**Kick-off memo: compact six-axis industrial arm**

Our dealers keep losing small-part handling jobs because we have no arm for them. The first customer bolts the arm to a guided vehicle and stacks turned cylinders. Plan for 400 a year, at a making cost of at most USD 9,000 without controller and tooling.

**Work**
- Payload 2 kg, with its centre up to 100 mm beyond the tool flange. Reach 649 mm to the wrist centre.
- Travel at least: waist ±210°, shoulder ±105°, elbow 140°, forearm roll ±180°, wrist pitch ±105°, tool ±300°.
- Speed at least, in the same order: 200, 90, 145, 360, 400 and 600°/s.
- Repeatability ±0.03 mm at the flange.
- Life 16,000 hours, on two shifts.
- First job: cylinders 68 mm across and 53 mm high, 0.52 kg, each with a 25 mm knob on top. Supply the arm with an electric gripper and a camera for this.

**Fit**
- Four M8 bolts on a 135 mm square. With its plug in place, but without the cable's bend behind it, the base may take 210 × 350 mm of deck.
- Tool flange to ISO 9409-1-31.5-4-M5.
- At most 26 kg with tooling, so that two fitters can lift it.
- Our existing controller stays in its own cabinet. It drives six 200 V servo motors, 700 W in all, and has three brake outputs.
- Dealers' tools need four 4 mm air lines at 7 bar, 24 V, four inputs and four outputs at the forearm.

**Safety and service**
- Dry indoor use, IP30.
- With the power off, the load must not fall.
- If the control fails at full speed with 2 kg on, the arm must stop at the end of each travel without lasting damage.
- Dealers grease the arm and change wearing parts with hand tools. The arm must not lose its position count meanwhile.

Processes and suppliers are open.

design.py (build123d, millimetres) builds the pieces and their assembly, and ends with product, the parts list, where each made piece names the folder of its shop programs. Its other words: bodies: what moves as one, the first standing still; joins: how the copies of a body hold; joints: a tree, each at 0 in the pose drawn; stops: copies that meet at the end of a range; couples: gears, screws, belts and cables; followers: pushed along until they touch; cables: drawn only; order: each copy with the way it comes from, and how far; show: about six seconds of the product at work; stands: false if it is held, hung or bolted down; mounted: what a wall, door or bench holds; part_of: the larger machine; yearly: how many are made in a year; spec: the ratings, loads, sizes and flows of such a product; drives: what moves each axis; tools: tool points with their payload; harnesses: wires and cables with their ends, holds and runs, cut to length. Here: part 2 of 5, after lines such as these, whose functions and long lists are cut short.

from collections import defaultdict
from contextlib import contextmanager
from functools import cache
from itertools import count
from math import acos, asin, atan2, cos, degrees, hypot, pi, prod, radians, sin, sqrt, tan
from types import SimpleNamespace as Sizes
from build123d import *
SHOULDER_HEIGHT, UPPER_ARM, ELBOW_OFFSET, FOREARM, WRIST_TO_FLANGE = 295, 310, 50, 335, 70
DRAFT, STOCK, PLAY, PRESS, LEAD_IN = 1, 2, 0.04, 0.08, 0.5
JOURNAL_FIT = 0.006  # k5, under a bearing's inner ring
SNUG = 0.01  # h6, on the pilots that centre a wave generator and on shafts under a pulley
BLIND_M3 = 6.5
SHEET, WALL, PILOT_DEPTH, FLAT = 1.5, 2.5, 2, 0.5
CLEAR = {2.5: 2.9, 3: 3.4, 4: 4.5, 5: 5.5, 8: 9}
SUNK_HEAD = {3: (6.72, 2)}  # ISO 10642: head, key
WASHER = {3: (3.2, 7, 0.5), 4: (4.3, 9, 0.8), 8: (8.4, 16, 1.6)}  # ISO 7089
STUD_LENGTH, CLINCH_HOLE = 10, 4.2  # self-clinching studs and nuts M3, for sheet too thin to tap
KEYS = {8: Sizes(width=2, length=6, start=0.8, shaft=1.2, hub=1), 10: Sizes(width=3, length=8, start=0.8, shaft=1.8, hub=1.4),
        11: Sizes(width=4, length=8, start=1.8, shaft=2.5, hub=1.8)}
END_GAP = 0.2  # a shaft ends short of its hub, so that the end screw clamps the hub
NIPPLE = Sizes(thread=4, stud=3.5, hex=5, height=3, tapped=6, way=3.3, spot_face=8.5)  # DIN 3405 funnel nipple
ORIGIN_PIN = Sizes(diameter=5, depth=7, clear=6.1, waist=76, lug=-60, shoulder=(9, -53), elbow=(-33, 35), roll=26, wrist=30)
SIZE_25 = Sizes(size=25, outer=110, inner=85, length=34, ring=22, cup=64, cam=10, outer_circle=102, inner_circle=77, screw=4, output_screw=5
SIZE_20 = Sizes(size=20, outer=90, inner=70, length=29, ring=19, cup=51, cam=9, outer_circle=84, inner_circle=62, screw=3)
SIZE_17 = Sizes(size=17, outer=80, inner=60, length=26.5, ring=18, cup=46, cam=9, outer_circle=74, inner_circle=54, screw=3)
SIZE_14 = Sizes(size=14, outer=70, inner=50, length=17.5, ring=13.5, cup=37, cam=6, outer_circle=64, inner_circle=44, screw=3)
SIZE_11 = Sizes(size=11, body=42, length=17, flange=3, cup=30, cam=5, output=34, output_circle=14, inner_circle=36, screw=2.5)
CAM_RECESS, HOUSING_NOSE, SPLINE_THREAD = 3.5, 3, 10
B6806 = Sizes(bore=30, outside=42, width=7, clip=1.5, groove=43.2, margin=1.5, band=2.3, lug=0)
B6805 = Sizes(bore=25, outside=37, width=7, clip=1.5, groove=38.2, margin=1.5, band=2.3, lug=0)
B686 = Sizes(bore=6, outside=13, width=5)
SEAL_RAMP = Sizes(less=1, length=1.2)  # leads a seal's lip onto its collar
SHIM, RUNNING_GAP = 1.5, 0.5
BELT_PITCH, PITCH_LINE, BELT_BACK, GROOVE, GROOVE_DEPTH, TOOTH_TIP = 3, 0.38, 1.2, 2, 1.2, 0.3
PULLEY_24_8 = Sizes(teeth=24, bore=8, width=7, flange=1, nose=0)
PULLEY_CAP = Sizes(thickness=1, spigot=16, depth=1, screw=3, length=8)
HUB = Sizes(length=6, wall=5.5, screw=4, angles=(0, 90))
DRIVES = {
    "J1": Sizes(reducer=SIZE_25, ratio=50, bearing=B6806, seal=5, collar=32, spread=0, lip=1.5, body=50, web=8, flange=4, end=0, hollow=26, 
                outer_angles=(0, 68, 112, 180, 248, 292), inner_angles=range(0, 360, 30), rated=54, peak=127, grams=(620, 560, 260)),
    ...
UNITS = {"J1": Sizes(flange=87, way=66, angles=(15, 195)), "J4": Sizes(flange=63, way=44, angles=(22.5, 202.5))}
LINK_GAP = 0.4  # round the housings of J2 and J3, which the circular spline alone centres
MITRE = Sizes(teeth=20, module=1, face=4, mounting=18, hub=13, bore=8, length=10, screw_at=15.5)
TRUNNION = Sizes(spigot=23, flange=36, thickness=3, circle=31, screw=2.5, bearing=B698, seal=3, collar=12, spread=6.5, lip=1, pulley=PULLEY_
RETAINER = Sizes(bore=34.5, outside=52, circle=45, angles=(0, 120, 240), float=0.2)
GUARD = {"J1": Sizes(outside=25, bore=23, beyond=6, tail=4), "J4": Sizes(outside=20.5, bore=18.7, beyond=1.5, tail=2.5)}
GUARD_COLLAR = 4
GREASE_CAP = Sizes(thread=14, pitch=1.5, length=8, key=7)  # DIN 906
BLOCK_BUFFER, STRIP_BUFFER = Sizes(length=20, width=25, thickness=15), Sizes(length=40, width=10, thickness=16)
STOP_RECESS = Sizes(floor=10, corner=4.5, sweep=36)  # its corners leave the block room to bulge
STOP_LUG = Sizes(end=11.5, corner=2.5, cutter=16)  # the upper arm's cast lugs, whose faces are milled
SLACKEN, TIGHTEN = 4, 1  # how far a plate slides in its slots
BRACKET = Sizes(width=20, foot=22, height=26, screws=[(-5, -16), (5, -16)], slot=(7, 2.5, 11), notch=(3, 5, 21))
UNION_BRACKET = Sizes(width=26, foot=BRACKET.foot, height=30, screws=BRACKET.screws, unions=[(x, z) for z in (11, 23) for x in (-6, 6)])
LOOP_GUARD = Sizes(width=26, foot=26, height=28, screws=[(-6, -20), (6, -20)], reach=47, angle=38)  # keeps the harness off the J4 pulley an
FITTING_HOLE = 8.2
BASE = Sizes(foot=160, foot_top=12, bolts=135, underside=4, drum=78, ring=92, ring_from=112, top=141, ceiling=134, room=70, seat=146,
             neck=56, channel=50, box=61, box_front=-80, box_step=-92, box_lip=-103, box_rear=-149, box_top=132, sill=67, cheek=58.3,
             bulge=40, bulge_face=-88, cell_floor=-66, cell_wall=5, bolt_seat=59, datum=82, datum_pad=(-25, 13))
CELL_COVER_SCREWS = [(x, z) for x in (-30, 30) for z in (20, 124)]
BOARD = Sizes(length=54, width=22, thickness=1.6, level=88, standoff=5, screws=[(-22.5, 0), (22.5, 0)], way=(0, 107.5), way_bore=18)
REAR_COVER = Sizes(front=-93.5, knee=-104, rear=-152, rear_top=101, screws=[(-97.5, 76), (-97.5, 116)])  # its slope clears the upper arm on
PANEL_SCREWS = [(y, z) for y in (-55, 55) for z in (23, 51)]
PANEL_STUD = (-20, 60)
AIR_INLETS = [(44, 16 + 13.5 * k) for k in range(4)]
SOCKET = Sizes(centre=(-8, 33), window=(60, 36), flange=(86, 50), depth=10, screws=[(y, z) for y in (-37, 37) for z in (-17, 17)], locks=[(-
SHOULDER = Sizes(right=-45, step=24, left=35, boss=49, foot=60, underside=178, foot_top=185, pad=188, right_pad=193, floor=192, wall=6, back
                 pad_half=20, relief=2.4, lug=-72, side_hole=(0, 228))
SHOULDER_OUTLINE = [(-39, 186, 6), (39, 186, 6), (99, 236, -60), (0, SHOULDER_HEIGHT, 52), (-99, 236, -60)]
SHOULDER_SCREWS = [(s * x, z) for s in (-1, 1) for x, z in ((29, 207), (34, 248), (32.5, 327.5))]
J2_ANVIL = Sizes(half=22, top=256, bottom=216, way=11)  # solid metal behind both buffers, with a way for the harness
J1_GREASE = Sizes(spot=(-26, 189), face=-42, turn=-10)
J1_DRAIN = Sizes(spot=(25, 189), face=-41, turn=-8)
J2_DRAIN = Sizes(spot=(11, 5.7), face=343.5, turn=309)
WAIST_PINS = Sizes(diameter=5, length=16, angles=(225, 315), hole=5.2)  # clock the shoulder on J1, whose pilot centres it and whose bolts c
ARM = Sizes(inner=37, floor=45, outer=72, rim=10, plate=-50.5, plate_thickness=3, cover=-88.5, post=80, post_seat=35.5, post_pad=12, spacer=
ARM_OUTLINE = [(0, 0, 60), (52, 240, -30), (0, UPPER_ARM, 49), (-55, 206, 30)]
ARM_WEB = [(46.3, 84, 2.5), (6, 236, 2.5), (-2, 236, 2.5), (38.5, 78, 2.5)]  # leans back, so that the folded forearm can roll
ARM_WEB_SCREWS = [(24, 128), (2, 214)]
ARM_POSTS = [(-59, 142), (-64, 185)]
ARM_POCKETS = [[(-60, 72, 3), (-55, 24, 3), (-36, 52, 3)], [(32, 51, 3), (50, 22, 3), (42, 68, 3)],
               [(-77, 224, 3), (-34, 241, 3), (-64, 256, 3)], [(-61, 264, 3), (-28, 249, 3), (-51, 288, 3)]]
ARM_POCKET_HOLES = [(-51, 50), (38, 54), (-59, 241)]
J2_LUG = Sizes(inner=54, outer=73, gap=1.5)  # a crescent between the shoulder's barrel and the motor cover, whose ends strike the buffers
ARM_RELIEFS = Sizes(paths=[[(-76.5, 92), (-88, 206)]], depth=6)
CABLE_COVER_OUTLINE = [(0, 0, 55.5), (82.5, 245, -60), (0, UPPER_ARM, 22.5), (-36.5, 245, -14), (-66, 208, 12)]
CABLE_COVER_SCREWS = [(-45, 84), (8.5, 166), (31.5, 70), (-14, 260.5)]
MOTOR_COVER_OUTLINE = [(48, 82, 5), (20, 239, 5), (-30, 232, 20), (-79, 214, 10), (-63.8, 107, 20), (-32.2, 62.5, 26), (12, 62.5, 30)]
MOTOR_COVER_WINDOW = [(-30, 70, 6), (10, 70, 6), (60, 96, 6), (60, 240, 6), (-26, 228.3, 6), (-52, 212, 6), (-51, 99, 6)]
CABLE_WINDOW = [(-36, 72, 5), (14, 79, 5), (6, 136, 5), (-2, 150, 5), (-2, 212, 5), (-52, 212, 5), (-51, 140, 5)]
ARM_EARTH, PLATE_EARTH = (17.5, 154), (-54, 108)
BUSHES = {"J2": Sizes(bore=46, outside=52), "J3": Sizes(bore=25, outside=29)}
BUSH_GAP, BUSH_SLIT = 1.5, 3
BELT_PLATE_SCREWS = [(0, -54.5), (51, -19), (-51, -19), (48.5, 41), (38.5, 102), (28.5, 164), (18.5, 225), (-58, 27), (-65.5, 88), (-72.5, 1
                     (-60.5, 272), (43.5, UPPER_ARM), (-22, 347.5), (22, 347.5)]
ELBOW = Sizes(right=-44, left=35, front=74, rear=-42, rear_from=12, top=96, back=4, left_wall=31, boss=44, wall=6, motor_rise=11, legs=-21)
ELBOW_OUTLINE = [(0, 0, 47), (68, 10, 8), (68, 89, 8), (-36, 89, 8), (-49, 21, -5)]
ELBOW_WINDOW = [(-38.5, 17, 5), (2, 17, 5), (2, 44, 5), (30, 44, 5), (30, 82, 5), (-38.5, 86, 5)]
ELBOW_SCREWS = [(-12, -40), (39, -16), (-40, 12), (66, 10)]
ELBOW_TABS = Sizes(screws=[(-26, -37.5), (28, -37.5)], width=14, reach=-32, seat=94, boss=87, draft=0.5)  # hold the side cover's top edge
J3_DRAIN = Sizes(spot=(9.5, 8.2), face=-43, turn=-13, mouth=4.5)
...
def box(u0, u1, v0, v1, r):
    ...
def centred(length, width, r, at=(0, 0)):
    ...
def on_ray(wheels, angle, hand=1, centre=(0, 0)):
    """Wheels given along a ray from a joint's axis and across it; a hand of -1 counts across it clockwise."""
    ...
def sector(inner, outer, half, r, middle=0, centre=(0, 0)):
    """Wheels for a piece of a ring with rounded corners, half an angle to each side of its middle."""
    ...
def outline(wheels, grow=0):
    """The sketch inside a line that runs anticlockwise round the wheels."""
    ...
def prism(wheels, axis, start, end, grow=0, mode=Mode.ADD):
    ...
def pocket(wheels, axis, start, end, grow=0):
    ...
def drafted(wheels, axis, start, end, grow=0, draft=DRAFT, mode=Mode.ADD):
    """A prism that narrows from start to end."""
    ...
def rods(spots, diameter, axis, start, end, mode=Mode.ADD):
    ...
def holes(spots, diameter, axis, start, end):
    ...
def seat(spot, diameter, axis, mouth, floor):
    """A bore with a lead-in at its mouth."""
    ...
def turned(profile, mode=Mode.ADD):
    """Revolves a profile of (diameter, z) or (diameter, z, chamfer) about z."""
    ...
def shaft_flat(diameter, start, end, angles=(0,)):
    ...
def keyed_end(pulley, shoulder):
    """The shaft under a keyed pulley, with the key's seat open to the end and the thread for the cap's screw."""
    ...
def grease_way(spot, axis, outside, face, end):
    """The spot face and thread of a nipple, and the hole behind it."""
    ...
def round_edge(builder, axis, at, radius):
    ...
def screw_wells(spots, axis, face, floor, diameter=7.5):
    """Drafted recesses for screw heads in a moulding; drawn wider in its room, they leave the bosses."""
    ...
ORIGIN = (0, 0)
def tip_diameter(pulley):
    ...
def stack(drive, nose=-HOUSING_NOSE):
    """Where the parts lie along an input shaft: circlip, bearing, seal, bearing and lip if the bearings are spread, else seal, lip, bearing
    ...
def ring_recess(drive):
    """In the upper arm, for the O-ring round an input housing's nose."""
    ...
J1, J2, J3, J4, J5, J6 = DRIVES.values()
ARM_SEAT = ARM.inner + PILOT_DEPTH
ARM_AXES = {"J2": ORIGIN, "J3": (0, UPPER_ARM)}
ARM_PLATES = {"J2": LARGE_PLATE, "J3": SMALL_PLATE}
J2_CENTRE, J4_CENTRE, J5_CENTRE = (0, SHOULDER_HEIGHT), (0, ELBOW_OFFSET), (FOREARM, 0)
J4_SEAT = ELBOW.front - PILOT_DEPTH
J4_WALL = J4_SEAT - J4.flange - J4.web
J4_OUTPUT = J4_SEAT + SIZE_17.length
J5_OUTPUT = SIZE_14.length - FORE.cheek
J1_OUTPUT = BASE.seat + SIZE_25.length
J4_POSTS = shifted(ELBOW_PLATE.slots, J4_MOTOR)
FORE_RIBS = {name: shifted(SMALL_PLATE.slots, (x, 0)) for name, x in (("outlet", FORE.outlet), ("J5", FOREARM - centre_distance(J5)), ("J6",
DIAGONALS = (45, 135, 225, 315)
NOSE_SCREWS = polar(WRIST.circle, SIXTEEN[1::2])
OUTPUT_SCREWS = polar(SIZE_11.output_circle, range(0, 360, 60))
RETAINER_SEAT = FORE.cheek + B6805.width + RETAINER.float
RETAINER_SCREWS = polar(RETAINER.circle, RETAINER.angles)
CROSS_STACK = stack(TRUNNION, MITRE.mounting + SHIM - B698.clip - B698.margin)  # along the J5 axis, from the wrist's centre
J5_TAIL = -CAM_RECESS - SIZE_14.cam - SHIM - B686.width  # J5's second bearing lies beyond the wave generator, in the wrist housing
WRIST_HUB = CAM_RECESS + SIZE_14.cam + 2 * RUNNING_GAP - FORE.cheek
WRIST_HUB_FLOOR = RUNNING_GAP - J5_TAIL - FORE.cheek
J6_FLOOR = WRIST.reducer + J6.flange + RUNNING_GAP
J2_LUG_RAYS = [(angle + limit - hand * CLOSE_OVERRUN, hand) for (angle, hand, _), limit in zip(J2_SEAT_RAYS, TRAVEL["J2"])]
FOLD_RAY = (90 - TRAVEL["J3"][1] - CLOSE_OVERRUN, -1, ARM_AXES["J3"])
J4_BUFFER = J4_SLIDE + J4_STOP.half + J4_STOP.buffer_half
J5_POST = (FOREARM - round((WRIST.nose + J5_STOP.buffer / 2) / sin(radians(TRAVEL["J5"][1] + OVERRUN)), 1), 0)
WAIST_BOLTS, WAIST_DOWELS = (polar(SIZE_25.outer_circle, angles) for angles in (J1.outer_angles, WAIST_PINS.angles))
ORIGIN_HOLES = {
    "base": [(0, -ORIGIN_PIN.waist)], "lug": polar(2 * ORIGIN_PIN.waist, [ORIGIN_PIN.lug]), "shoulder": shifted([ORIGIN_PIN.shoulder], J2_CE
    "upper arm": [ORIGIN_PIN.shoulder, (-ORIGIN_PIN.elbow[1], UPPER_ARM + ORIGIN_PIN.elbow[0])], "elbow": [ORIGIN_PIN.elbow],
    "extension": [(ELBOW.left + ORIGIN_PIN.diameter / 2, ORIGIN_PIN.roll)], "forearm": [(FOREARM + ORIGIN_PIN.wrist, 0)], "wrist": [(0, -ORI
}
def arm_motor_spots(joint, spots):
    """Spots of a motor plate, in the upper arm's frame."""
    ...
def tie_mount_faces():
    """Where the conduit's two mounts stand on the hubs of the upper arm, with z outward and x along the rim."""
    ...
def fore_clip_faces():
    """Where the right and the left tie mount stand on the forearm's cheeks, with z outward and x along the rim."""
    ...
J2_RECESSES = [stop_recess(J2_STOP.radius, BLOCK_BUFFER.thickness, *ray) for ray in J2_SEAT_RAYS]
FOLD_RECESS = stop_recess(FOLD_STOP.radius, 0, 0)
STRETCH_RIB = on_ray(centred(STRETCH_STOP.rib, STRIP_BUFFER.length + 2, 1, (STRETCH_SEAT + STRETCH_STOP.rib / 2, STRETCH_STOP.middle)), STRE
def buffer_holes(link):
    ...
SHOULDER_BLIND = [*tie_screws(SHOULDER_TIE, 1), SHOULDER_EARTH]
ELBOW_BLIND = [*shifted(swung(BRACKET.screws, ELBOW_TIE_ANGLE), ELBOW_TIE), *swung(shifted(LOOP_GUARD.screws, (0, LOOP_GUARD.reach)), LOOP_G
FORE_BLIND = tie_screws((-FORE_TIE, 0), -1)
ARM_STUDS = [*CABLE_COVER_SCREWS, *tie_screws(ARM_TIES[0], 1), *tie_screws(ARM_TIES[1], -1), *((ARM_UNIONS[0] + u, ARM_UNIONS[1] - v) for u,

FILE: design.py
def make_connector_plate():
    b = BASE
    with BuildPart() as plate:
        prism(box(-b.box, b.box, b.underside - SHEET, b.sill, 2), "x", b.box_rear - 2, b.box_rear)
        pocket(centred(*SOCKET.window, 2, SOCKET.centre), "x", b.box_rear - 2, b.box_rear, grow=0.3)
        for spots, diameter in ((PANEL_SCREWS, CLEAR[3]), (AIR_INLETS, FITTING_HOLE), (shifted(SOCKET.screws, SOCKET.centre), CLINCH_HOLE), ([PANEL_STUD], 3)):
            holes(spots, diameter, "x", b.box_rear - 2, b.box_rear)
    return plate.part


def make_battery_cover():
    b = BASE
    with BuildPart() as cover:
        prism([(x, z, 6) for x, z in (CELL_COVER_SCREWS[k] for k in (0, 2, 3, 1))], "y", b.bulge_face, b.bulge_face - SHEET)
        holes(CELL_COVER_SCREWS, CLEAR[3], "y", b.bulge_face, b.bulge_face - SHEET)
    return cover.part


@cache
def rear_cover_skin(inset=0):
    c, b = REAR_COVER, BASE
    lean, beyond = (c.front - c.rear) * SLOPE, 2 * inset
    with BuildPart() as skin:
        prism(corners([(c.front, b.sill + 0.4 - beyond, 0), (c.front, b.box_top - inset, 0), (c.knee + inset / 4, b.box_top - inset - 0.3, 8 - inset),
                       (c.rear + inset, c.rear_top - inset / 2, 5 - inset), (c.rear + inset, b.sill + 0.4 + lean - beyond, 0)]), "y", -b.box, b.box)
        prism(corners([(c.front, inset - b.box, 0), (c.front, b.box - inset, 0), (c.rear + inset, b.box - lean - inset, 10 - inset),
                       (c.rear + inset, inset + lean - b.box, 10 - inset)]), "z", 0, b.top, mode=Mode.INTERSECT)
    return skin.part


def make_j1_motor_cover():
    with BuildPart() as cover:
        add(rear_cover_skin())
        add(rear_cover_skin(WALL), mode=Mode.SUBTRACT)
        for x, z in REAR_COVER.screws:
            pocket([(x, z, CLEAR[3] / 2), (x + 8, z, CLEAR[3] / 2 + 0.2)], "y", -BASE.ring, BASE.ring)
    return cover.part


# ================================================================ shoulder
@cache
def shoulder_outside():
    s = SHOULDER
    with BuildPart() as body:
        turned([(0, s.underside - 4), (2 * s.foot, s.underside - 4), (2 * s.foot, s.foot_top - 1), (0, s.foot_top + 5)])
        for side in (-1, 1):
            drafted(box(-70, 70, s.underside - 9, s.underside - 3, 1), "y", 0, side * 70, draft=-DRAFT, mode=Mode.SUBTRACT)
        for end in (s.right - STOCK, s.step):
            drafted(SHOULDER_OUTLINE, "y", 0, end)
        drafted([(*J2_CENTRE, s.boss)], "y", s.step, s.left + STOCK)
        drafted(corners([(-43, s.underside + 3, 2), (43, s.underside + 3, 2), (37.5, 236, 8), (-37.5, 236, 8)]), "y", s.step, s.left, draft=3)
        drafted(box(-J2_ANVIL.half, J2_ANVIL.half, J2_ANVIL.bottom, J2_ANVIL.top, 3), "y", s.step, s.left, draft=3)
        for side, top in ((-1, s.right_pad), (1, s.pad)):
            drafted(box(-25, 25, s.underside + 2, top + 1.5, 2), "y", 0, side * 54)
            drafted(box(-58, 58, s.underside + 2, s.pad + 1.5, 1), "y", 0, side * s.pad_half)
        drafted(box(30, 45.5, s.underside + 0.5, s.floor - 1, 2), "y", 0, s.lug)  # lug for the origin pin
        drafted([(*J2_CENTRE, SIZE_20.outer / 2 - STOCK)], "y", s.left + STOCK, ARM_SEAT - SIZE_20.length + STOCK, draft=2, mode=Mode.SUBTRACT)
    return body.part


def shoulder_opening(bottom=SHOULDER.sill):
    half = 34 - (bottom - SHOULDER.floor) / 6
    return [(-half, bottom + 4, 10), (half, bottom + 4, 10), *SHOULDER_OUTLINE[2:]]


def sill_reliefs():
    """Room in the sill for the two nuts that stand against it."""
    return [box(x - 8, x + 8, SHOULDER.right_pad, SHOULDER.sill + 4, 3.2) for x, y in WAIST_BOLTS if y < SHOULDER.right]


@cache
def shoulder_room():
    s = SHOULDER
    with BuildPart() as room:
        prism(shoulder_opening(s.floor), "y", s.right - 10, s.back, grow=-s.wall)
        round_edge(room, "y", s.back, 2)
        pocket(box(-s.foot, s.foot, s.floor, s.sill, 0), "y", s.right - 10, s.right + s.wall)
        prism(box(-27, 27, s.floor, 230, 5), "y", s.back - 3, s.left - s.wall)
        round_edge(room, "y", s.left - s.wall, 3)
        for side in (-1, 1):
            pocket(box(side * J2_ANVIL.way, side * s.foot, J2_ANVIL.bottom, J2_ANVIL.top, 5), "y", s.back, s.left)
        for x, z in SHOULDER_SCREWS:
            out = Vector(x, max(z - SHOULDER_HEIGHT, 0)).normalized() * 12
            pocket([(x, z, 4), (x + out.X, z + out.Y, 5)], "y", s.right - 10, s.right + 14)
    return room.part


def make_shoulder():
    s, far, floor = SHOULDER, 400, ARM_SEAT - SIZE_20.length
    with BuildPart() as shoulder:
        add(shoulder_outside())
        add(shoulder_room(), mode=Mode.SUBTRACT)
        split(bisect_by=Plane.XY.offset(s.underside))
        pocket(box(-far, far, s.right_pad, far, 0), "y", s.right, -far)
        pocket(box(-far, far, s.pad, far, 0), "y", s.left, far)
        for side in (-1, 1):
            pocket(box(-s.pad_half, s.pad_half, s.pad, s.pad + 20, 0), "x", side * s.pad_from, side * far)
        for relief in sill_reliefs():
            pocket(relief, "y", s.right, s.right + s.relief)
        seat(J2_CENTRE, SIZE_20.outer, "y", s.left, floor)
        holes([J2_CENTRE], GREASE_CAP.thread, "y", floor, s.back)
        holes(polar(SIZE_20.outer_circle, J2.outer_angles, J2_CENTRE), 3, "y", floor, s.back)
        holes(SHOULDER_BLIND, 3, "y", s.back, s.back + BLIND_M3)
        for recess in J2_RECESSES:
            pocket(recess, "y", s.left, STOP_RECESS.floor)
        buffer_holes("shoulder")
        holes(SHOULDER_SCREWS, 3, "y", s.right, s.right + 8)
        holes([s.side_hole], CLEAR[5], "y", s.left, s.left - 3)
        holes(ORIGIN_HOLES["shoulder"], ORIGIN_PIN.diameter, "y", s.left, s.left - ORIGIN_PIN.depth)
        holes(ORIGIN_HOLES["lug"], ORIGIN_PIN.diameter, "z", s.underside, s.floor)
        for way in (J1_GREASE, J1_DRAIN):
            grease_way(way.spot, "x", -s.foot, way.face, way.turn + 1)
            holes([(way.turn, way.spot[0])], NIPPLE.way, "z", J1_OUTPUT, way.spot[1])
        grease_way(J2_DRAIN.spot, "z", J2_DRAIN.face + 4, J2_DRAIN.face, J2_DRAIN.turn - 1)
        holes([(J2_DRAIN.spot[0], J2_DRAIN.turn)], NIPPLE.way, "y", floor, J2_DRAIN.spot[1])
        seat(ORIGIN, SIZE_25.outer, "z", s.underside, J1_OUTPUT)
        seat(ORIGIN, B6806.outside, "z", J1_OUTPUT, J1_OUTPUT + J1.seal + GUARD_COLLAR)
        holes([ORIGIN], J1.hollow, "z", J1_OUTPUT, s.floor)
        holes(WAIST_BOLTS, CLEAR[SIZE_25.output_screw], "z", J1_OUTPUT, s.right_pad)
        holes(WAIST_DOWELS, WAIST_PINS.diameter, "z", J1_OUTPUT, J1_OUTPUT + WAIST_PINS.length / 2)
    return shoulder.part


def make_shoulder_plate():
    s = SHOULDER
    with BuildPart() as plate:
        prism([(-37, s.plate_from + 4, 5.5), (37, s.plate_from + 4, 5.5), *SHOULDER_OUTLINE[2:]], "y", s.right, s.right - SHEET, grow=-1.5)
        holes([J2_CENTRE], BUSHES["J2"].outside + 2 * BUSH_GAP, "y", s.right, s.right - SHEET)
        holes(SHOULDER_SCREWS, CLEAR[3], "y", s.right, s.right - SHEET)
    return plate.part


# ================================================================ upper arm
def j2_lug():
    """As cast, with stock on both ends; its back follows the motor cover."""
    r = STOP_LUG.corner
    rear, front = (on_ray([(J2_LUG.outer - r, STOCK - r, r), (J2_LUG.inner + r + 0.01, STOCK - r, r)], *ray) for ray in J2_LUG_RAYS)
    back = [(x, z, -radius - J2_LUG.gap) for x, z, radius in corners(MOTOR_COVER_OUTLINE)[:-3:-1]]
    return [*rear, (0, 0, -J2_LUG.inner), *front, *back]


def fold_lug():
    s, back = FOLD_STOP, BLOCK_BUFFER.thickness
    return on_ray(box(s.radius - BLOCK_BUFFER.length / 2, s.outer, back - STOCK, back + s.lug, STOP_LUG.corner), *FOLD_RAY)


def lug_faces():
    """The cutter's paths along both ends of the J2 lug, and along the seat of the fold buffer."""
    r = STOP_LUG.cutter / 2
    paths = [on_ray([(u, r, r) for u in (J2_LUG.inner - r, J2_LUG.outer)], *ray) for ray in J2_LUG_RAYS]
    return [*paths, on_ray([(u, BLOCK_BUFFER.thickness - r, r) for u in (FOLD_STOP.radius - BLOCK_BUFFER.length, FOLD_STOP.outer)], *FOLD_RAY)]


@cache
def upper_arm_outside():
    a = ARM
    with BuildPart() as body:
        drafted(ARM_OUTLINE, "y", a.inner, a.outer + STOCK)
        drafted(ARM_OUTLINE, "y", a.outer + STOCK, a.floor + 1.5, grow=-a.rim, draft=1.5, mode=Mode.SUBTRACT)
        drafted(corners(ARM_WEB), "y", a.inner, a.plate - STOCK)
        for lug in (j2_lug(), fold_lug()):
            drafted(lug, "y", a.inner, STOP_LUG.end)
        for x, z in [*ARM_WEB_SCREWS, ARM_EARTH]:
            drafted([(x, z, 6), (x + 4, z + 1, 5)], "y", a.inner, a.plate - STOCK)
        for spot in ARM_POSTS:
            drafted([(*spot, a.post_pad / 2)], "y", a.inner, a.post_seat - STOCK, draft=5)
        for joint, plate in ARM_PLATES.items():
            window = arm_motor_spots(joint, centred(plate.frame.square + 2 + SLACKEN + TIGHTEN, plate.frame.square + 3, 4, ((SLACKEN - TIGHTEN) / 2, 0)))
            drafted(window, "y", a.inner, a.floor + 1.5, draft=-2, mode=Mode.SUBTRACT)
    return body.part


@cache
def upper_arm_recesses():
    with BuildPart() as room:
        for recess in ARM_POCKETS:
            drafted(corners(recess), "y", ARM.inner, ARM.inner + 4, draft=10)
    return room.part


def make_upper_arm():
    a = ARM
    with BuildPart() as arm:
        add(upper_arm_outside())
        add(upper_arm_recesses(), mode=Mode.SUBTRACT)
        prism(ARM_OUTLINE, "y", a.plate, a.outer, grow=5, mode=Mode.INTERSECT)
        pocket(ARM_OUTLINE, "y", a.floor, a.outer, grow=-a.rim - 1)
        pocket(box(-25, 25, -a.gate_flat - 5, -a.gate_flat, 0), "y", a.inner, a.inner + 14)  # where the gate is milled off
        for joint, centre in ARM_AXES.items():
            drive = DRIVES[joint]
            seat(centre, drive.reducer.inner, "y", a.inner, ARM_SEAT)
            holes([centre], drive.reducer.cup + LINK_GAP, "y", ARM_SEAT, a.floor)
            holes([centre], ring_recess(drive).diameter, "y", a.floor, a.floor - ring_recess(drive).depth)
            holes(polar(drive.reducer.inner_circle, drive.inner_angles, centre), CLEAR[3], "y", ARM_SEAT, a.floor)
            holes(arm_motor_spots(joint, ARM_PLATES[joint].slots), 4, "y", a.inner, a.floor)
        holes(ARM_POSTS, a.post_pad + 2, "y", a.post_seat - 2 * STOCK, a.post_seat)
        holes(ARM_POSTS, 4, "y", a.post_seat, a.floor)
        for path in lug_faces():
            pocket(path, "y", STOP_LUG.end, a.inner)
        for path in ARM_RELIEFS.paths:
            pocket([(*spot, STOP_LUG.cutter / 2) for spot in path], "y", a.inner, a.inner + ARM_RELIEFS.depth)
        buffer_holes("upper arm")
        holes([ARM_EARTH], 3, "y", a.plate, a.plate + 9)
        holes(ARM_POCKET_HOLES, 2, "y", a.inner, a.floor)
        holes(ORIGIN_HOLES["upper arm"], ORIGIN_PIN.diameter, "y", a.inner, a.outer)
        holes(ARM_WEB_SCREWS, 4, "y", a.plate, a.plate + 12)
        holes(BELT_PLATE_SCREWS, 3, "y", a.outer, a.outer - 8)
        with Locations(*tie_mount_faces()):
            Hole(2, a.rim + 3)
    return arm.part


def make_belt_plate():
    with BuildPart() as plate:
        prism(ARM_OUTLINE, "y", ARM.outer, ARM.outer + SHEET, grow=-1)
        holes(BELT_PLATE_SCREWS, CLEAR[3], "y", ARM.outer, ARM.outer + SHEET)
    return plate.part


def make_cable_plate():
    span = ("y", ARM.plate, ARM.plate - ARM.plate_thickness)
    with BuildPart() as plate:
        prism(CABLE_COVER_OUTLINE, *span, grow=-WALL - 0.4)
        pocket(corners(CABLE_WINDOW), *span)
        for joint, centre in ARM_AXES.items():
            holes([centre], BUSHES[joint].outside, *span)
        holes(ARM_WEB_SCREWS + ARM_POSTS, CLEAR[4], *span)
        holes([ARM_EARTH], CLEAR[3], *span)
        holes(ARM_STUDS, 3, *span)
    return plate.part


@cache
def cable_cover_skin(inset=0):
    with BuildPart() as skin:
        drafted(CABLE_COVER_OUTLINE, "y", ARM.plate, ARM.cover + inset, grow=-inset)
        round_edge(skin, "y", ARM.cover + inset, 3.5 - inset)
        screw_wells(CABLE_COVER_SCREWS, "y", ARM.cover, ARM.cover + WALL + inset, 7.5 + 2.4 * inset)
    return skin.part


def make_cable_cover():
    with BuildPart() as cover:
        add(cable_cover_skin())
        add(cable_cover_skin(WALL), mode=Mode.SUBTRACT)
        holes(CABLE_COVER_SCREWS, CLEAR[3], "y", ARM.cover, ARM.cover + 2 * WALL)
    return cover.part


@cache
def motor_cover_skin():
    with BuildPart() as skin:
        drafted(corners(MOTOR_COVER_OUTLINE), "y", ARM.inner - 1, ARM.plate, draft=0.7)
    return skin.part


def make_arm_motor_cover():
    a = ARM
    (x0, z0, _), (x1, z1, _) = ARM_WEB[3], ARM_WEB[2]
    along_web = lambda z: x0 + (x1 - x0) * (z - z0) / (z1 - z0) - 0.6
    with BuildPart() as cover:
        add(motor_cover_skin())
        drafted(corners(MOTOR_COVER_OUTLINE), "y", a.inner - 1, a.plate + WALL, grow=-WALL, draft=0.7, mode=Mode.SUBTRACT)
        drafted([(along_web(50), 50, 0), (90, 50, 0), (90, 260, 0), (along_web(260), 260, 0)], "y", a.inner, a.plate, grow=1.6, mode=Mode.SUBTRACT)
        pocket(corners(MOTOR_COVER_WINDOW), "y", a.plate, a.plate + WALL)
        for spot in ARM_POSTS:
            drafted([(*spot, 4.5)], "y", a.plate + WALL, a.post_seat - a.post, draft=2)
        holes(ARM_POSTS, CLEAR[4], "y", a.plate, a.post_seat - a.post)
    return cover.part


def cable_bush_body(joint):
    """A split ring that lines the cable plate where the harness crosses the joint; closing its slit lets the barb through."""
    b, t = BUSHES[joint], ARM.plate_thickness
    tip = ARM.plate - ELBOW.right - t
    with BuildPart() as bush:
        turned([(b.bore, 2, 1), (b.outside + 5, 2, 0.5), (b.outside + 5, 0), (b.outside, 0), (b.outside, -t), (b.outside + 0.8, -t),
                (b.outside - 0.4, -t - 2), (b.outside - 0.4, tip), (b.bore, tip, 1)])
        pocket(box(0, b.outside, -BUSH_SLIT / 2, BUSH_SLIT / 2, 0), "z", tip, 2)
    return bush.part


# ================================================================ elbow
@cache
def elbow_outside():
    e = ELBOW
    with BuildPart() as body:
        drafted(ELBOW_OUTLINE, "y", e.right - STOCK, e.left + STOCK)
        drafted(STRETCH_RIB, "y", e.left + STOCK, STRETCH_STOP.top, grow=STOCK)
        drafted([(0, 0, SIZE_17.outer / 2 - STOCK)], "y", e.left + STOCK, ARM_SEAT - SIZE_17.length + STOCK, draft=2, mode=Mode.SUBTRACT)
    return body.part

@cache
def elbow_room():
    e, front = ELBOW, J4_WALL - 1.5
    with BuildPart() as room:
        prism([(0, 0, 40), (front - 4, 8, 4), (front - 4, 86, 4), (e.rear + e.wall + 4, 86, 4), (e.rear + e.wall - 8, 24, -8)], "y", e.right - 10, e.left_wall)
        round_edge(room, "y", e.left_wall, 3)
        holes([ORIGIN], 2 * e.boss, "y", e.back, e.left)
        pocket(box(-e.boss, -20, 0, 40, 4), "y", e.back, e.left)
        pocket(box(20, e.front, -e.boss, 8, 4), "y", e.back, e.left)
        holes(ELBOW_SCREWS, 9, "y", e.right - 10, e.right + 14)
        for x, _ in ELBOW_TABS.screws:
            pocket(box(x - 5, x + 5, ELBOW_TABS.boss, e.top, 2), "y", e.right - 10, e.right + 16)
        pocket(STRETCH_RIB, "y", STRETCH_STOP.root, e.left, grow=STRETCH_STOP.spread)
    return room.part


def elbow_seat():
    """The milled inside of the front wall, under the J4 screws."""
    return box(J4_WALL - 18, J4_WALL, 9.5, 90, 8.5)


def elbow_leg_seat():
    """Its corners, cleared for the legs of the motor's plate."""
    return box(J4_WALL - 12, J4_WALL, 11, 90, 3.5)


def elbow_tab_seats():
    t = ELBOW_TABS
    return [box(x - t.width / 2 - 0.5, x + t.width / 2 + 0.5, ELBOW.right - 6, t.reach + 2, 3) for x, _ in t.screws]


def j4_track():
    s = J4_STOP
    return sector(s.inner, s.outer, J4_BUFFER + s.buffer_half, s.corner, 180, J4_CENTRE)


def make_elbow():
    e, far, floor, inside = ELBOW, 200, ARM_SEAT - SIZE_17.length, J4_WALL
    with BuildPart() as elbow:
        add(elbow_outside())
        add(elbow_room(), mode=Mode.SUBTRACT)
        prism(box(-far, e.front, -far, far, 0), "y", e.right, e.left, mode=Mode.INTERSECT)
        prism(STRETCH_RIB, "y", e.left, STRETCH_STOP.top)
        pocket(box(-far, e.rear, e.rear_from, far, 0), "y", -far, far)
        pocket(elbow_seat(), "y", e.right, e.left_wall - 0.5)
        pocket(elbow_leg_seat(), "y", e.right, e.legs)
        for recess in elbow_tab_seats():
            pocket(recess, "z", ELBOW_TABS.seat, far)
        holes(ELBOW_TABS.screws, 3, "z", ELBOW_TABS.seat, ELBOW_TABS.boss)
        pocket(corners(ELBOW_WINDOW), "x", e.rear, e.rear + e.wall + 1)
        seat(ORIGIN, SIZE_17.outer, "y", e.left, floor)
        holes([ORIGIN], GREASE_CAP.thread, "y", floor, e.back)
        grease_way(J3_DRAIN.spot, "z", J3_DRAIN.face - 4, J3_DRAIN.face, J3_DRAIN.turn + 1)
        holes([(J3_DRAIN.spot[0], J3_DRAIN.turn)], J3_DRAIN.mouth, "y", floor, J3_DRAIN.spot[1])
        holes(polar(SIZE_17.outer_circle, J3.outer_angles), 3, "y", floor, e.back)
        holes(ELBOW_BLIND, 3, "y", e.back, e.back + BLIND_M3)
        pocket(FOLD_RECESS, "y", e.left, STOP_RECESS.floor)
        buffer_holes("elbow")
        holes(ORIGIN_HOLES["elbow"], ORIGIN_PIN.diameter, "y", e.left, e.left - ORIGIN_PIN.depth)
        seat(J4_CENTRE, UNITS["J4"].flange, "x", e.front, J4_SEAT - J4.flange)
        holes([J4_CENTRE], UNITS["J4"].way, "x", J4_SEAT, inside)
        pocket(j4_track(), "x", e.front, e.front - J4_STOP.depth)
        holes(polar(SIZE_17.inner_circle, J4.inner_angles, J4_CENTRE), CLEAR[3], "x", J4_SEAT, inside)
        holes(J4_POSTS, 4, "x", e.front, inside)
        holes(ELBOW_SCREWS, 3, "y", e.right, e.right + 9)
        holes(ELBOW_REAR_SCREWS, 3, "x", e.rear, e.rear + 8)
    return elbow.part


def j4_slider_outline(outer):
    s = J4_STOP
    return sector(s.inner + s.play, outer - s.play, s.half, s.corner)


def make_j4_stop_slider():
    """Its foot runs in the elbow's track, behind the forearm extension; its back stands up into the dog's way."""
    s = J4_STOP
    with BuildPart() as slider:
        prism(j4_slider_outline(s.outer), "z", 0, s.foot)
        prism(j4_slider_outline(s.back), "z", s.foot, s.height)
    return slider.part


@cache
def elbow_bulge(inset=0):
    e, b = ELBOW, BULGE
    with BuildPart() as bulge:
        drafted(corners([(b.knee + 4, b.bottom, 12), (e.front, b.bottom, 4), (e.front, e.top + 0.5, 4), (b.knee - 2, e.top + 0.5, 8), (b.rear, b.rear_high, 12), (b.rear, b.rear_low - 3, 9)]),
                "y", e.right, b.face + inset, grow=-inset)
        round_edge(bulge, "y", b.face + inset, 4 - inset)
        pocket(corners([(e.front + 1 - inset, e.right - 1, 0), (b.front - inset, b.face - 1, 0), (e.front + 9, b.face - 1, 0)]), "z", 0, 2 * e.top)
    return bulge.part


@cache
def elbow_cover_skin():
    e, b = ELBOW, BULGE
    with BuildPart() as skin:
        drafted([(0, 0, 46.5), (e.front - 6.3, 9, 6), (e.front - 2.3, b.bottom + 6, 2), (b.rear + 5, b.rear_low - 1, 2), (-52, 14, -7)], "y", e.right, e.right - WALL, draft=3)
        add(elbow_bulge())
    return skin.part


def elbow_cover_moulding():
    t = ELBOW_TABS
    with BuildPart() as cover:
        add(elbow_cover_skin())
        add(elbow_bulge(WALL), mode=Mode.SUBTRACT)
        holes([ORIGIN], BUSHES["J3"].outside + 2 * BUSH_GAP, "y", ELBOW.right, ELBOW.right - WALL)
        holes(ELBOW_SCREWS, CLEAR[3], "y", ELBOW.right, ELBOW.right - WALL)
        for x, _ in t.screws:
            drafted(centred(t.width, WALL, 0.5, (x, t.seat + WALL / 2)), "y", ELBOW.right, t.reach, draft=t.draft)
    return cover.part


def make_elbow_side_cover():
    with BuildPart() as cover:
        add(elbow_cover_moulding())
        holes(ELBOW_TABS.screws, CLEAR[3], "z", ELBOW_TABS.seat, ELBOW_TABS.seat + WALL)
    return cover.part


@cache
def elbow_cap_skin(inset=0):
    e, b = ELBOW, BULGE
    rows = [(e.rear, e.rear_from + 0.5 + inset, e.top - inset), (e.rear - 3 + 0.4 * inset, e.rear_from + 0.6 + inset, e.top - 0.1 - inset),
            (b.knee + 0.6 * inset, 25 + 0.8 * inset, e.top - 0.3 - inset), (b.rear + inset, b.rear_low + 0.4 * inset, b.rear_high - 0.2 * inset)]
    with BuildPart() as skin:
        for x, low, high in rows:
            lean = (e.rear - x) * SLOPE + inset
            with BuildSketch(plane("x", x)):
                add(outline(box(e.right + 0.2 + lean, e.left - lean, low, high, 4 - inset)))
        loft(ruled=True)
        screw_wells(ELBOW_REAR_SCREWS, "x", b.rear, e.rear - 3 + 1.2 * inset, 7 + 2 * inset)
    return skin.part


def make_elbow_rear_cover():
    with BuildPart() as cover:
        add(elbow_cap_skin())
        add(elbow_cap_skin(WALL), mode=Mode.SUBTRACT)
        holes(ELBOW_REAR_SCREWS, CLEAR[3], "x", ELBOW.rear, ELBOW.rear - 3)
    return cover.part


# ================================================================ forearm
def earth_recess():
    """Takes the forearm's earth screw and its lug, and opens into the window."""
    x, z = FORE_EARTH.spot
    return [(x + along, z, FORE_EARTH.recess / 2) for along in (0, FORE_EARTH.recess)]


def make_forearm_extension():
    f, wall = FORE, EXTENSION_WINDOW[0][0]
    with BuildPart() as extension:
        prism(centred(2 * f.half_width, 2 * f.half_height, 0), "x", f.start, f.seam)
        rods([ORIGIN], f.spigot - PLAY, "x", f.seam, f.seam + 3)
        chamfer(extension.edges().sort_by(Axis.X)[-1], LEAD_IN)
        pocket(corners(EXTENSION_WINDOW), "y", -f.half_width, f.half_width)
        holes([ORIGIN], f.way, "x", f.seam + 3, EXTENSION_WINDOW[1][0] - 7)
        seat(ORIGIN, SIZE_17.outer, "x", f.start, J4_OUTPUT)
        seat(ORIGIN, B6805.outside, "x", J4_OUTPUT, J4_OUTPUT + J4.seal + GUARD_COLLAR)
        holes([ORIGIN], J4.hollow, "x", J4_OUTPUT, wall)
        holes(polar(SIZE_17.outer_circle, J4.outer_angles), 3, "x", J4_OUTPUT, J4_OUTPUT + 8.8)
        holes(FORE_BLIND, 3, "x", wall, wall - BLIND_M3)
        holes(ORIGIN_HOLES["extension"], ORIGIN_PIN.diameter, "x", f.start, f.start + 2 * ORIGIN_PIN.depth)
        pocket(earth_recess(), "y", f.half_width, FORE_EARTH.face)
        holes([FORE_EARTH.spot], 3, "y", FORE_EARTH.face, FORE_EARTH.face - BLIND_M3)
        holes(FORE_BOLTS, CLEAR[4], "x", f.start, f.seam)
        holes(FORE_BOLTS, 7.8, "x", f.start, f.seam - f.grip)
        for side in (-1, 1):
            grease_way(J4_GREASE.spot, "y", side * f.half_width, side * J4_GREASE.face, side * (J4_GREASE.turn - 1))
            holes([(side * J4_GREASE.turn, J4_GREASE.spot[1])], NIPPLE.way, "x", J4_OUTPUT, J4_GREASE.spot[0])
            holes(EXTENSION_SCREWS, 3, "y", side * f.half_width, side * (f.half_width - 8))
            holes(EXTENSION_MOUNTS, 3, "z", side * f.half_height, side * (f.half_height - 7))
    return extension.part


def make_extension_plate():
    f = FORE
    with BuildPart() as plate:
        prism(box(f.start + 0.5, f.seam - 0.5, 0.5 - f.half_height, f.half_height - 0.5, 2), "y", 0, SHEET)
        holes(EXTENSION_SCREWS, CLEAR[3], "y", 0, SHEET)
    return plate.part


@cache
def forearm_outside():
    with BuildPart() as body:
        for side in (-1, 1):
            drafted(FORE_OUTLINE, "y", 0, side * (FORE.half_width + STOCK))
    return body.part


@cache
def forearm_room():
    f, far = FORE, FORE.half_width + 10
    with BuildPart() as room:
        prism(box(f.seam + f.wall, f.fork - f.wall, f.wall - f.half_height, f.half_height - f.wall, 4), "y", -far, far)
        for x, z in sum(FORE_RIBS.values(), []):
            pocket([(x, z, 4), (x, 1.3 * z, 6)], "y", -f.floor, f.floor)
        for side in (-1, 1):
            prism([(f.fork - 20, -36.5, 9), (f.fork + 8, -30, 15), FORE_OUTLINE[2], (f.fork + 8, 30, 15), (f.fork - 20, 36.5, 9)], "y", side * f.floor, side * far, grow=-f.rim)
        holes([J5_CENTRE], RETAINER.outside, "y", f.floor, f.floor + STOCK)  # pad for the bearing retainer
        for x, z in FORE_COVER_SCREWS:
            pocket([(x, z, 4.5), (x, 1.3 * z, 6)] if x > f.fork else centred(22, 16, 3, (x - 2, 1.08 * z)), "y", -far, far)
        prism(box(f.fork, FOREARM + 60, 1.5 - f.cheek, f.cheek, 10), "z", -far, far)
        holes([J5_POST], J5_STOP.boss, "y", J5_STOP.boss_from - STOCK, f.half_width + STOCK)
        for side, face in zip((-1, 1), fore_clip_faces()):
            x, _, z = face.position
            pocket([(x - 1, z - FORE_CLIPS.depth, 4.5), (x, z, 6)], "y", side * f.floor, side * far)
    return room.part


def forearm_seats():
    """The milled floor under the motor and outlet plates."""
    return box(FORE.outlet - 7, FORE.fork - FORE.wall + 0.5, 3.5 - FORE.half_height, FORE.half_height - 3.5, 4)


def fork_seat():
    """The milled inside of the right cheek, which carries the J5 reducer."""
    return box(FORE.fork + 1, FOREARM + 60, -FORE.cheek, 0, 10)


def post_seat():
    """The milled inner end of the stop post's boss."""
    return centred(J5_STOP.boss + 20, 18, 8.5, (J5_POST[0], J5_STOP.boss_from - 9))


def cheek_hole_place():
    return Pos(FOREARM, CHEEK_HOLE.y, 0) * Rot(0, CHEEK_HOLE.angle, 0) * Pos(0, 0, FORE_OUTLINE[2][2])


def make_forearm():
    f, far = FORE, 100
    with BuildPart() as forearm:
        add(forearm_outside())
        add(forearm_room(), mode=Mode.SUBTRACT)
        prism(centred(2 * f.half_width, 2 * f.half_height, 0), "x", f.seam, FOREARM + far, mode=Mode.INTERSECT)
        pocket(fork_seat(), "z", -far, far)
        for side, joint in ((-1, "J5"), (1, "J6")):
            pocket(forearm_seats(), "y", side * f.seat, side * far)
            holes(FORE_RIBS[joint], 4, "y", side * f.seat, side * (f.seat - 11))
            holes(FORE_RIBS["outlet"], 3, "y", side * f.seat, side * (f.seat - 8))
            holes(FORE_COVER_SCREWS, 3, "y", side * f.half_width, side * (f.half_width - 8))
        holes([J5_CENTRE], SIZE_14.inner + 4, "y", -f.seat, -far)
        holes([J5_CENTRE], SIZE_14.cup, "y", -far, far)
        pocket(post_seat(), "z", -far, far)
        holes([J5_POST], J5_STOP.post, "y", J5_STOP.boss_from, f.half_width)
        holes(ORIGIN_HOLES["forearm"], ORIGIN_PIN.diameter, "y", f.cheek, f.floor)
        holes([J5_CENTRE], RETAINER.outside + 1, "y", RETAINER_SEAT, far)
        holes(shifted(RETAINER_SCREWS, J5_CENTRE), 3, "y", RETAINER_SEAT, f.cheek)
        holes(polar(SIZE_14.inner_circle, J5.inner_angles, J5_CENTRE), CLEAR[3], "y", -f.seat, -f.cheek)
        seat(ORIGIN, f.spigot, "x", f.seam, f.seam + f.wall + 1)
        holes(FORE_BOLTS, 4, "x", f.seam, f.seam + 11.5)
        holes(JUNCTION.screws, 3, "z", f.half_height, f.half_height - 8)
        holes(FORE_MOUNTS, 4, "z", -f.half_height, 9 - f.half_height)
        with Locations(cheek_hole_place()):
            Hole(CHEEK_HOLE.diameter / 2, CHEEK_HOLE.depth)
        with Locations(*fore_clip_faces()):
            Hole(2, FORE_CLIPS.depth + 1)
    return forearm.part


def make_j5_stop_post():
    """From its tapped end to its head."""
    s = J5_STOP
    tight, length = s.post + PRESS / 2, FORE.half_width - s.boss_from + s.width
    with BuildPart() as post:
        turned([(0, 0), (tight, 0, 2 * LEAD_IN), (tight, length), (s.head, length), (s.head, length + s.head_height, LEAD_IN), (0, length + s.head_height)])
        holes([ORIGIN], s.screw, "z", 0, 3 * s.screw)
    return post.part


def make_bearing_retainer():
    with BuildPart() as retainer:
        rods([ORIGIN], RETAINER.outside, "y", 0, SHEET)
        holes([ORIGIN], RETAINER.bore, "y", 0, SHEET)
        holes(RETAINER_SCREWS, CLEAR[3], "y", 0, SHEET)
    return retainer.part


@cache
def forearm_cover_skin(inset=0):
    f = FORE
    wheels = [(f.seam + 6.5, -39, 8), *FORE_OUTLINE[1:4], (f.seam + 6.5, 39, 8)]
    with BuildPart() as skin:
        for y, less in ((f.half_width, 1.1), (f.half_width + 2.5 - 0.4 * inset, 1.2), (f.cover - inset, 5 - 0.5 * inset)):
            with BuildSketch(plane("y", y)):
                add(outline(wheels, -less - inset))
        loft(ruled=True)
        screw_wells(FORE_COVER_SCREWS, "y", f.cover, f.half_width + 3 - 1.5 * inset, 6.4 + 2.5 * inset)
    return skin.part


def make_forearm_cover():
    f, slot = FORE, centred(FORE_SLOT.width, FORE_SLOT.height, 4, (FORE_SLOT.x, 0))
    plate = f.seat + SHEET + RUNNING_GAP
    with BuildPart() as cover:
        add(forearm_cover_skin())
        add(forearm_cover_skin(2), mode=Mode.SUBTRACT)
        drafted(slot, "y", f.cover - 2, plate, grow=FORE_SLOT.collar)  # shuts the slot off from the belt, down to the outlet plate
        pocket(box(f.seam, f.seam + f.wall + 1.5, -f.half_height, f.half_height, 0), "y", f.half_width, plate)
        drafted(slot, "y", f.cover, plate, draft=-DRAFT, mode=Mode.SUBTRACT)
        holes(FORE_COVER_SCREWS, CLEAR[3], "y", f.half_width, f.cover)
    return cover.part


def outlet_plate_body(air):
    f = FORE
    half = [(f.outlet + 6, 41.5, 2), (f.outlet - 5.5, 41.5, 2), (f.outlet - 5.5, 29, 1), (f.seam + f.wall + 0.5, 29, 2)]
    with BuildPart() as plate:
        prism(corners(half + [(x, -z, r) for x, z, r in half[::-1]]), "y", 0, SHEET)
        holes(FORE_RIBS["outlet"], CLEAR[3], "y", 0, SHEET)
        if air:
            holes(AIR_OUTLETS, FITTING_HOLE, "y", 0, SHEET)
        else:
            pocket(centred(HAND_SOCKET.width, HAND_SOCKET.height, 0.5, (FORE_SLOT.x, 0)), "y", 0, SHEET, grow=0.1)
    return plate.part


def bracket_body(b, cuts):
    with BuildPart() as bracket:
        prism(corners([(-b.foot, 0, 0), (0, 0, 2 * SHEET), (0, b.height, 0), (-SHEET, b.height, 0), (-SHEET, SHEET, SHEET), (-b.foot, SHEET, 0)]), "x", -b.width / 2, b.width / 2)
        holes(b.screws, CLEAR[3], "z", 0, SHEET)
        for cut in cuts:
            pocket(cut, "y", -SHEET, 0)
    return bracket.part


def make_harness_bracket():
    return bracket_body(BRACKET, bracket_cuts())


def make_union_bracket():
    return bracket_body(UNION_BRACKET, union_holes())


def make_loop_guard():
    return bracket_body(LOOP_GUARD, [])


def union_holes():
    return [[(*spot, FITTING_HOLE / 2)] for spot in UNION_BRACKET.unions]


def bracket_cuts():
    """A slot and two notches in the tongue, for a tie across it or round it."""
    b = BRACKET
    return [centred(*b.slot[:2], 1, (0, b.slot[2]))] + [centred(2 * b.notch[0], b.notch[1], 1, (s * b.width / 2, b.notch[2])) for s in (-1, 1)]


# ================================================================ wrist and tool
def wrist_outline():
    w = WRIST
    waist = -sqrt((w.barrel + 7.5) ** 2 - (w.nose + 7) ** 2)
    return [(-w.nose, w.nose_to, 0), (w.nose, w.nose_to, 0), (w.nose + 7, waist, -7), (0, 0, w.barrel), (-w.nose - 7, waist, -7)]


def wrist_boss_outline(bottom=WRIST.nose_from):
    """The trunnion's boss, with the two flanks that meet the stop's buffer."""
    w, top, blend = WRIST, WRIST.flank, 4.5
    x = sqrt((w.boss + blend + 0.1) ** 2 - (top + blend) ** 2)
    half = [(w.nose, bottom, 0), (w.nose, top, 0), (x, top + blend, -blend)]
    return [*half, (0, 0, w.boss), *((-u, v, r) for u, v, r in half[::-1])]


def nose_recess():
    return centred(NOSE_RECESS.width, NOSE_RECESS.height, 3, WRIST_DRAINS.roll)


def make_wrist_housing():
    """A wall parts the room of the mitre gears from that of the J5 reducer."""
    w, g, d = WRIST, WRIST_GREASE, WRIST_DRAINS
    with BuildPart() as wrist:
        prism(wrist_outline(), "y", J5_OUTPUT, w.step)
        prism(wrist_boss_outline(), "y", w.step, w.left)
        rods([ORIGIN], SIZE_14.cup - 1.3 - SNUG, "y", J5_OUTPUT, J5_OUTPUT - w.spigot)
        rods([ORIGIN], w.hub, "y", J5_OUTPUT, WRIST_HUB)
        prism(centred(2 * w.nose, 2 * w.nose, w.corner), "z", w.nose_from, w.nose_to)
        seat(ORIGIN, TRUNNION.spigot, "y", w.left, w.wall)
        seat(ORIGIN, B686.outside, "y", WRIST_HUB, WRIST_HUB_FLOOR)
        holes([ORIGIN], WASHER[3][1] + 1.5, "y", WRIST_HUB_FLOOR, WRIST_HUB_FLOOR + 3.5)
        seat(ORIGIN, SIZE_11.body, "z", w.nose_to, J6_FLOOR)
        holes([ORIGIN], J6.body, "z", w.nose_to, w.bore_to)
        holes(polar(SIZE_11.inner_circle, J6.inner_angles), CLEAR[5], "z", J6_FLOOR, J6_FLOOR + SIZE_11.screw)
        holes(polar(SIZE_14.outer_circle, J5.outer_angles), 3, "y", J5_OUTPUT, J5_OUTPUT + 10)
        holes(polar(TRUNNION.circle, DIAGONALS), TRUNNION.screw, "y", w.left, w.left - 8)
        holes(NOSE_SCREWS, 3, "z", w.nose_to, w.nose_to + 10)
        holes(ORIGIN_HOLES["wrist"], ORIGIN_PIN.diameter, "y", w.left, w.left - ORIGIN_PIN.depth)
        grease_way(g.gears, "x", w.barrel, w.barrel - g.sink, TRUNNION.spigot / 2 - 1)
        grease_way(g.pitch, "x", -w.barrel, g.sink - w.barrel, g.turn + 1)
        holes([(g.turn, g.pitch[1])], NIPPLE.way, "y", J5_OUTPUT - w.spigot, g.pitch[0])
        grease_way(g.roll, "x", -w.nose, g.sink - w.nose, 1 - SIZE_11.body / 2)
        grease_way(d.gears, "z", w.barrel, w.barrel - d.sink, TRUNNION.spigot / 2 - 1)
        grease_way(d.pitch, "z", w.barrel, w.barrel - d.sink, d.turn - 1)
        holes([(d.pitch[0], d.turn)], NIPPLE.way, "y", J5_OUTPUT - w.spigot, d.pitch[1])
        pocket(nose_recess(), "x", w.barrel, w.nose - NOSE_RECESS.depth)
        grease_way(d.roll, "x", *[w.nose - NOSE_RECESS.depth] * 2, d.turn)
        holes([(d.turn, d.roll[0])], NIPPLE.way, "z", J6_FLOOR, d.roll[1] + NIPPLE.way)
    return wrist.part


def make_tool_flange():
    f = FLANGE
    with BuildPart() as flange:
        turned([(0, f.recess_depth), (f.recess, f.recess_depth), (f.recess, 0, LEAD_IN), (f.pilot - 0.02, 0, LEAD_IN), (f.pilot - 0.02, f.thickness, LEAD_IN),
                (7.5 - PLAY, f.thickness), (7.5 - PLAY, f.thickness + 2, 0.3), (0, f.thickness + 2)])
        holes(polar(f.circle, DIAGONALS), f.screw, "z", 0, f.thickness)
        holes(polar(f.circle, [0]), f.pin, "z", 0, f.pin_depth)
        holes(OUTPUT_SCREWS, CLEAR[3], "z", f.recess_depth, f.thickness)
    return flange.part


def camera_plate_outline():
    c = CAMERA
    x0, x1, y = c.centre - c.length / 2 + 5, c.centre + c.length / 2 - 5, c.width / 2 - 5
    left = [(x1, y, 5), (x0, y, 5), *((x, CAMERA_PLATE.waist + 10, -10) for x in (FORE.half_width + 2, FORE.cheek))]
    return [(0, 0, CAMERA_PLATE.hub), *((u, -v, r) for u, v, r in left[::-1]), *left]


def make_camera_bracket():
    t = CAMERA_PLATE.thickness
    floor = t - WRIST_TO_FLANGE - CAMERA_PLATE.top
    with BuildPart() as bracket:
        prism(camera_plate_outline(), "z", 0, t)
        seat(ORIGIN, FLANGE.pilot + 0.02, "z", t, floor)
        holes(polar(FLANGE.circle, DIAGONALS), CLEAR[5], "z", 0, floor)
        holes(polar(FLANGE.circle, [0]), FLANGE.pin + 0.1, "z", 0, floor)
        holes(shifted(CAMERA.screws, (CAMERA.centre, 0)), CLEAR[3], "z", 0, t)
        holes(shifted(CAMERA.screws, (CAMERA.centre, 0)), 6.5, "z", t - 3.5, t)
    return bracket.part


def make_gripper_adapter():
    a = ADAPTER
    with BuildPart() as adapter:
        turned([(0, 0), (a.diameter, 0, LEAD_IN), (a.diameter, a.thickness, LEAD_IN), (0, a.thickness)])
        holes(polar(FLANGE.circle, DIAGONALS), CLEAR[5], "z", 0, a.thickness)
        holes(polar(FLANGE.circle, DIAGONALS), 9.5, "z", 0, a.counterbore)
        holes(polar(FLANGE.circle, [0]), FLANGE.pin + 0.1, "z", 0, a.thickness)
        holes(a.screws, 4, "z", 0, a.thickness)
    return adapter.part


def finger_outline(back):
    """A vee that touches the knob on two lines."""
    half, lean = FINGER.width / 2, radians(FINGER.vee / 2)
    apex = WORKPIECE.knob / 2 / sin(lean)
    lip = apex - half / tan(lean)
    return corners([(lip, -half, 0.3), (back, -half, 0), (back, half, 0), (lip, half, 0.3), (apex, 0, 4)])


def make_finger():
    f = FINGER
    with BuildPart() as finger:
        prism(finger_outline(f.reach), "z", -f.foot, 0)
        prism(finger_outline(f.back), "z", -f.length, -f.foot)
        holes(FINGER_SCREWS, CLEAR[2.5], "z", -f.foot, 0)
    return finger.part


# ================================================================ made parts of the drives
def bearing_bore(drive, at):
    """The inside of a bearing housing from its rim back to its nose, with the lip and the circlip's groove."""
    b = drive.bearing
    d, throat, clip_end = b.outside, b.outside - 3, at.clip + b.clip
    if drive.spread:
        return [(throat, at.rim), (throat, at.face), (d, at.face), (d, clip_end), (b.groove, clip_end), (b.groove, at.clip - 0.1), (d, at.clip - 0.1), (d, at.nose, 0.3)]
    return [(d, at.rim, 0.3), (d, clip_end + 0.1), (b.groove, clip_end + 0.1), (b.groove, at.clip), (d, at.clip), (d, at.first), (throat, at.first),
            (throat, at.first - drive.lip), (d, at.first - drive.lip), (d, at.nose, 0.3)]


def input_housing_blank(joint):
    """Its nose is piloted in the circular spline's own bore."""
    d, at = DRIVES[joint], stack(DRIVES[joint])
    pilot, body = d.reducer.cup - SNUG, d.body - PLAY
    under = 0 if d.hollow else d.web
    flange = UNITS[joint].flange - PLAY if d.hollow else d.reducer.body - 2 * RUNNING_GAP if d is J6 else d.reducer.inner
    with BuildPart() as housing:
        turned([(pilot, at.nose, LEAD_IN), (pilot, under), (flange, under), (flange, under + d.flange, 0.3), (body, under + d.flange), (body, at.rim, 0.3), *bearing_bore(d, at)])
    return housing.part


def housing_nipple(joint):
    """Between the belt's two spans."""
    return polar(DRIVES[joint].reducer.cup - 6, [-ARM.motor_angles[joint]])


def input_housing_body(joint):
    d, r = DRIVES[joint], DRIVES[joint].reducer
    with BuildPart() as housing:
        add(input_housing_blank(joint))
        holes(polar(r.inner_circle, [-a for a in d.inner_angles]), CLEAR[r.screw], "z", 0, d.web + d.flange)
        if d.hollow:
            with Locations(*((x, y, d.flange) for x, y in polar(r.inner_circle, UNITS[joint].angles))):
                CounterSinkHole(CLEAR[3] / 2, SUNK_HEAD[3][0] / 2 + END_GAP, counter_sink_angle=90)
        elif d is J6:
            holes(polar((d.body + r.cup) / 2, [0, 180]), 2, "z", -HOUSING_NOSE, d.flange)  # grease ways
        elif joint in ARM_AXES:
            grease_way(*housing_nipple(joint), "z", d.web + d.flange, d.web + d.flange, -HOUSING_NOSE)
    return housing.part


def journals(drive, at):
    """A solid shaft from its first bearing to its pulley or gear: the bearing seats, and the seal's collar with its ramp."""
    b, tight = drive.bearing, drive.bearing.bore + JOURNAL_FIT
    start = [(tight, at.first), (tight, at.first + b.width), (drive.collar, at.first + b.width, LEAD_IN)] if drive.spread else [(drive.collar, -CAM_RECESS, 0.3)]
    return [*start, (drive.collar, at.last - SEAL_RAMP.length), (drive.collar - SEAL_RAMP.less, at.last), (tight, at.last), (tight, at.face),
            (b.bore - SNUG, at.face + 0.5), (b.bore - SNUG, at.pulley), (0, at.pulley)]


def shaft_tail(drive):
    """The face that a solid shaft's inner end screw bears on."""
    return J5_TAIL if drive is J5 else -CAM_RECESS - drive.reducer.cam


def input_shaft_body(joint):
    d, at = DRIVES[joint], stack(DRIVES[joint])
    tip, loose, screw = shaft_tail(d) + END_GAP, d.bearing.bore - SNUG, d.end // 2
    with BuildPart() as shaft:
        turned([(0, tip), (d.end - SNUG, tip, 0.3), (d.end - SNUG, -CAM_RECESS), *[(loose, -CAM_RECESS, 0.3), (loose, at.first - 0.5)] * bool(d.spread), *journals(d, at)])
        shaft_flat(d.end, tip, -CAM_RECESS)
        holes([ORIGIN], screw, "z", tip, tip + 2 * screw + 3)
        if d is J6:
            turned([(0, at.pulley), (loose, at.pulley), (loose, at.pulley + MITRE.length, 0.3), (0, at.pulley + MITRE.length)])
            shaft_flat(MITRE.bore, at.pulley, at.pulley + MITRE.length)
        else:
            keyed_end(d.pulley, at.pulley)
    return shaft.part


def make_trunnion():
    t, at, top, tight = TRUNNION, CROSS_STACK, WRIST.left + TRUNNION.thickness, B6805.bore + JOURNAL_FIT
    with BuildPart() as trunnion:
        turned([(t.spigot - PLAY, at.nose, LEAD_IN), (t.spigot - PLAY, WRIST.left), (t.flange, WRIST.left, 0.3), (t.flange, top, 0.3), (B6805.bore + 1.2, top),
                (B6805.bore + 1.2, FORE.cheek), (tight, FORE.cheek), (tight, at.rim, LEAD_IN), *bearing_bore(t, at)])
        holes(polar(t.circle, DIAGONALS), CLEAR[t.screw], "z", WRIST.left, top)
    return trunnion.part


def make_cross_shaft():
    at, loose, tip = CROSS_STACK, MITRE.bore - SNUG, MITRE.mounting - MITRE.length
    with BuildPart() as shaft:
        turned([(0, tip), (loose, tip, 0.3), (loose, at.first - 0.5), *journals(TRUNNION, at)])
        shaft_flat(MITRE.bore, tip, MITRE.mounting)
        keyed_end(TRUNNION.pulley, at.pulley)
    return shaft.part


def groove_centres(pulley):
    """The centres of the first groove's round bottom, and of the rounded tip that follows it."""
    tip = tip_diameter(pulley) / 2
    bottom, knee = tip - GROOVE_DEPTH + GROOVE / 2, tip - TOOTH_TIP
    angle = acos((bottom ** 2 + knee ** 2 - (GROOVE / 2 + TOOTH_TIP) ** 2) / (2 * bottom * knee))
    return Vector(bottom, 0), Vector(cos(angle), sin(angle)) * knee

def pulley_blank(p):
    tip, top, hub = tip_diameter(p), p.flange + p.width, p.bore + 2 * HUB.wall
    back = [(p.bore, -HUB.length, 0.3), (hub, -HUB.length, 0.3), (hub, 0)] if p.nose else [(p.bore, 0, 0.3)]
    flange = [(tip + 2 * BELT_BACK, 0), (tip + 2 * BELT_BACK, p.flange), (tip, p.flange)] if p.flange else [(tip, 0)]
    front = [(p.bore + 2.2, top), (p.bore + 2.2, top + p.nose), (p.bore, top + p.nose, 0.3)] if p.nose else \
        [(PULLEY_CAP.spigot, top, 0.3), (PULLEY_CAP.spigot, top - PULLEY_CAP.depth), (p.bore, top - PULLEY_CAP.depth)]
    with BuildPart() as blank:
        turned([*back, *flange, (tip, top), *front])
    return blank.part


def pulley_body(p):
    bottom, knee = groove_centres(p)
    flank, crest = bottom + (knee - bottom).normalized() * (GROOVE / 2), knee + knee.normalized() * TOOTH_TIP
    with BuildPart() as pulley:
        add(pulley_blank(p))
        with BuildSketch(mode=Mode.PRIVATE) as groove:
            with BuildLine():
                RadiusArc(bottom - (GROOVE / 2, 0), flank, GROOVE / 2)
                RadiusArc(flank, crest, -TOOTH_TIP)
                Polyline(crest, crest + (1, 0), (crest.X + 1, 0))
                mirror(about=Plane.XZ)
            make_face()
        with BuildSketch(Plane.XY.offset(p.flange)) as grooves:
            with PolarLocations(0, p.teeth):
                add(groove.sketch)
        extrude(grooves.sketch, p.width, dir=(0, 0, 1), mode=Mode.SUBTRACT)
        if p.nose:
            for axis in "xy":
                holes([(0, -HUB.length / 2)], HUB.screw, axis, 0, p.bore)
        else:
            pocket(box(0, p.bore / 2 + KEYS[p.bore].hub, -KEYS[p.bore].width / 2, KEYS[p.bore].width / 2, 0), "z", 0, p.flange + p.width)
    return pulley.part


def make_pulley_cap():
    c, rim = PULLEY_CAP, tip_diameter(PULLEY_24_8) + 2 * BELT_BACK
    head = SUNK_HEAD[c.screw][0]
    with BuildPart() as cap:
        turned([(CLEAR[c.screw], -c.depth), (c.spigot - 0.1, -c.depth), (c.spigot - 0.1, 0.1), (rim, 0.1), (rim, c.thickness, 0.3),
                (head, c.thickness), (CLEAR[c.screw], c.thickness - (head - CLEAR[c.screw]) / 2)])
    return cap.part


def guard_tube_body(joint):
    """Turns with the link, and keeps the harness off the fast hollow shaft."""
    d, g = DRIVES[joint], GUARD[joint]
    face, end = -d.reducer.length - d.seal, stack(d).end + g.beyond
    back, collar = face - GUARD_COLLAR, d.bearing.outside + PRESS
    with BuildPart() as tube:
        turned([(g.bore, back - g.tail, 0.4), (g.outside, back - g.tail), (g.outside, back), (collar, back, 0.3), (collar, face), (g.outside, face), (g.outside, end, 0.3), (g.bore, end, 0.4)])
    return tube.part


def make_battery_board():
    with BuildPart() as board:
        prism(centred(BOARD.length, BOARD.width, 0), "z", 0, BOARD.thickness)
        holes(BOARD.screws, 3.2, "z", 0, BOARD.thickness)
    return board.part
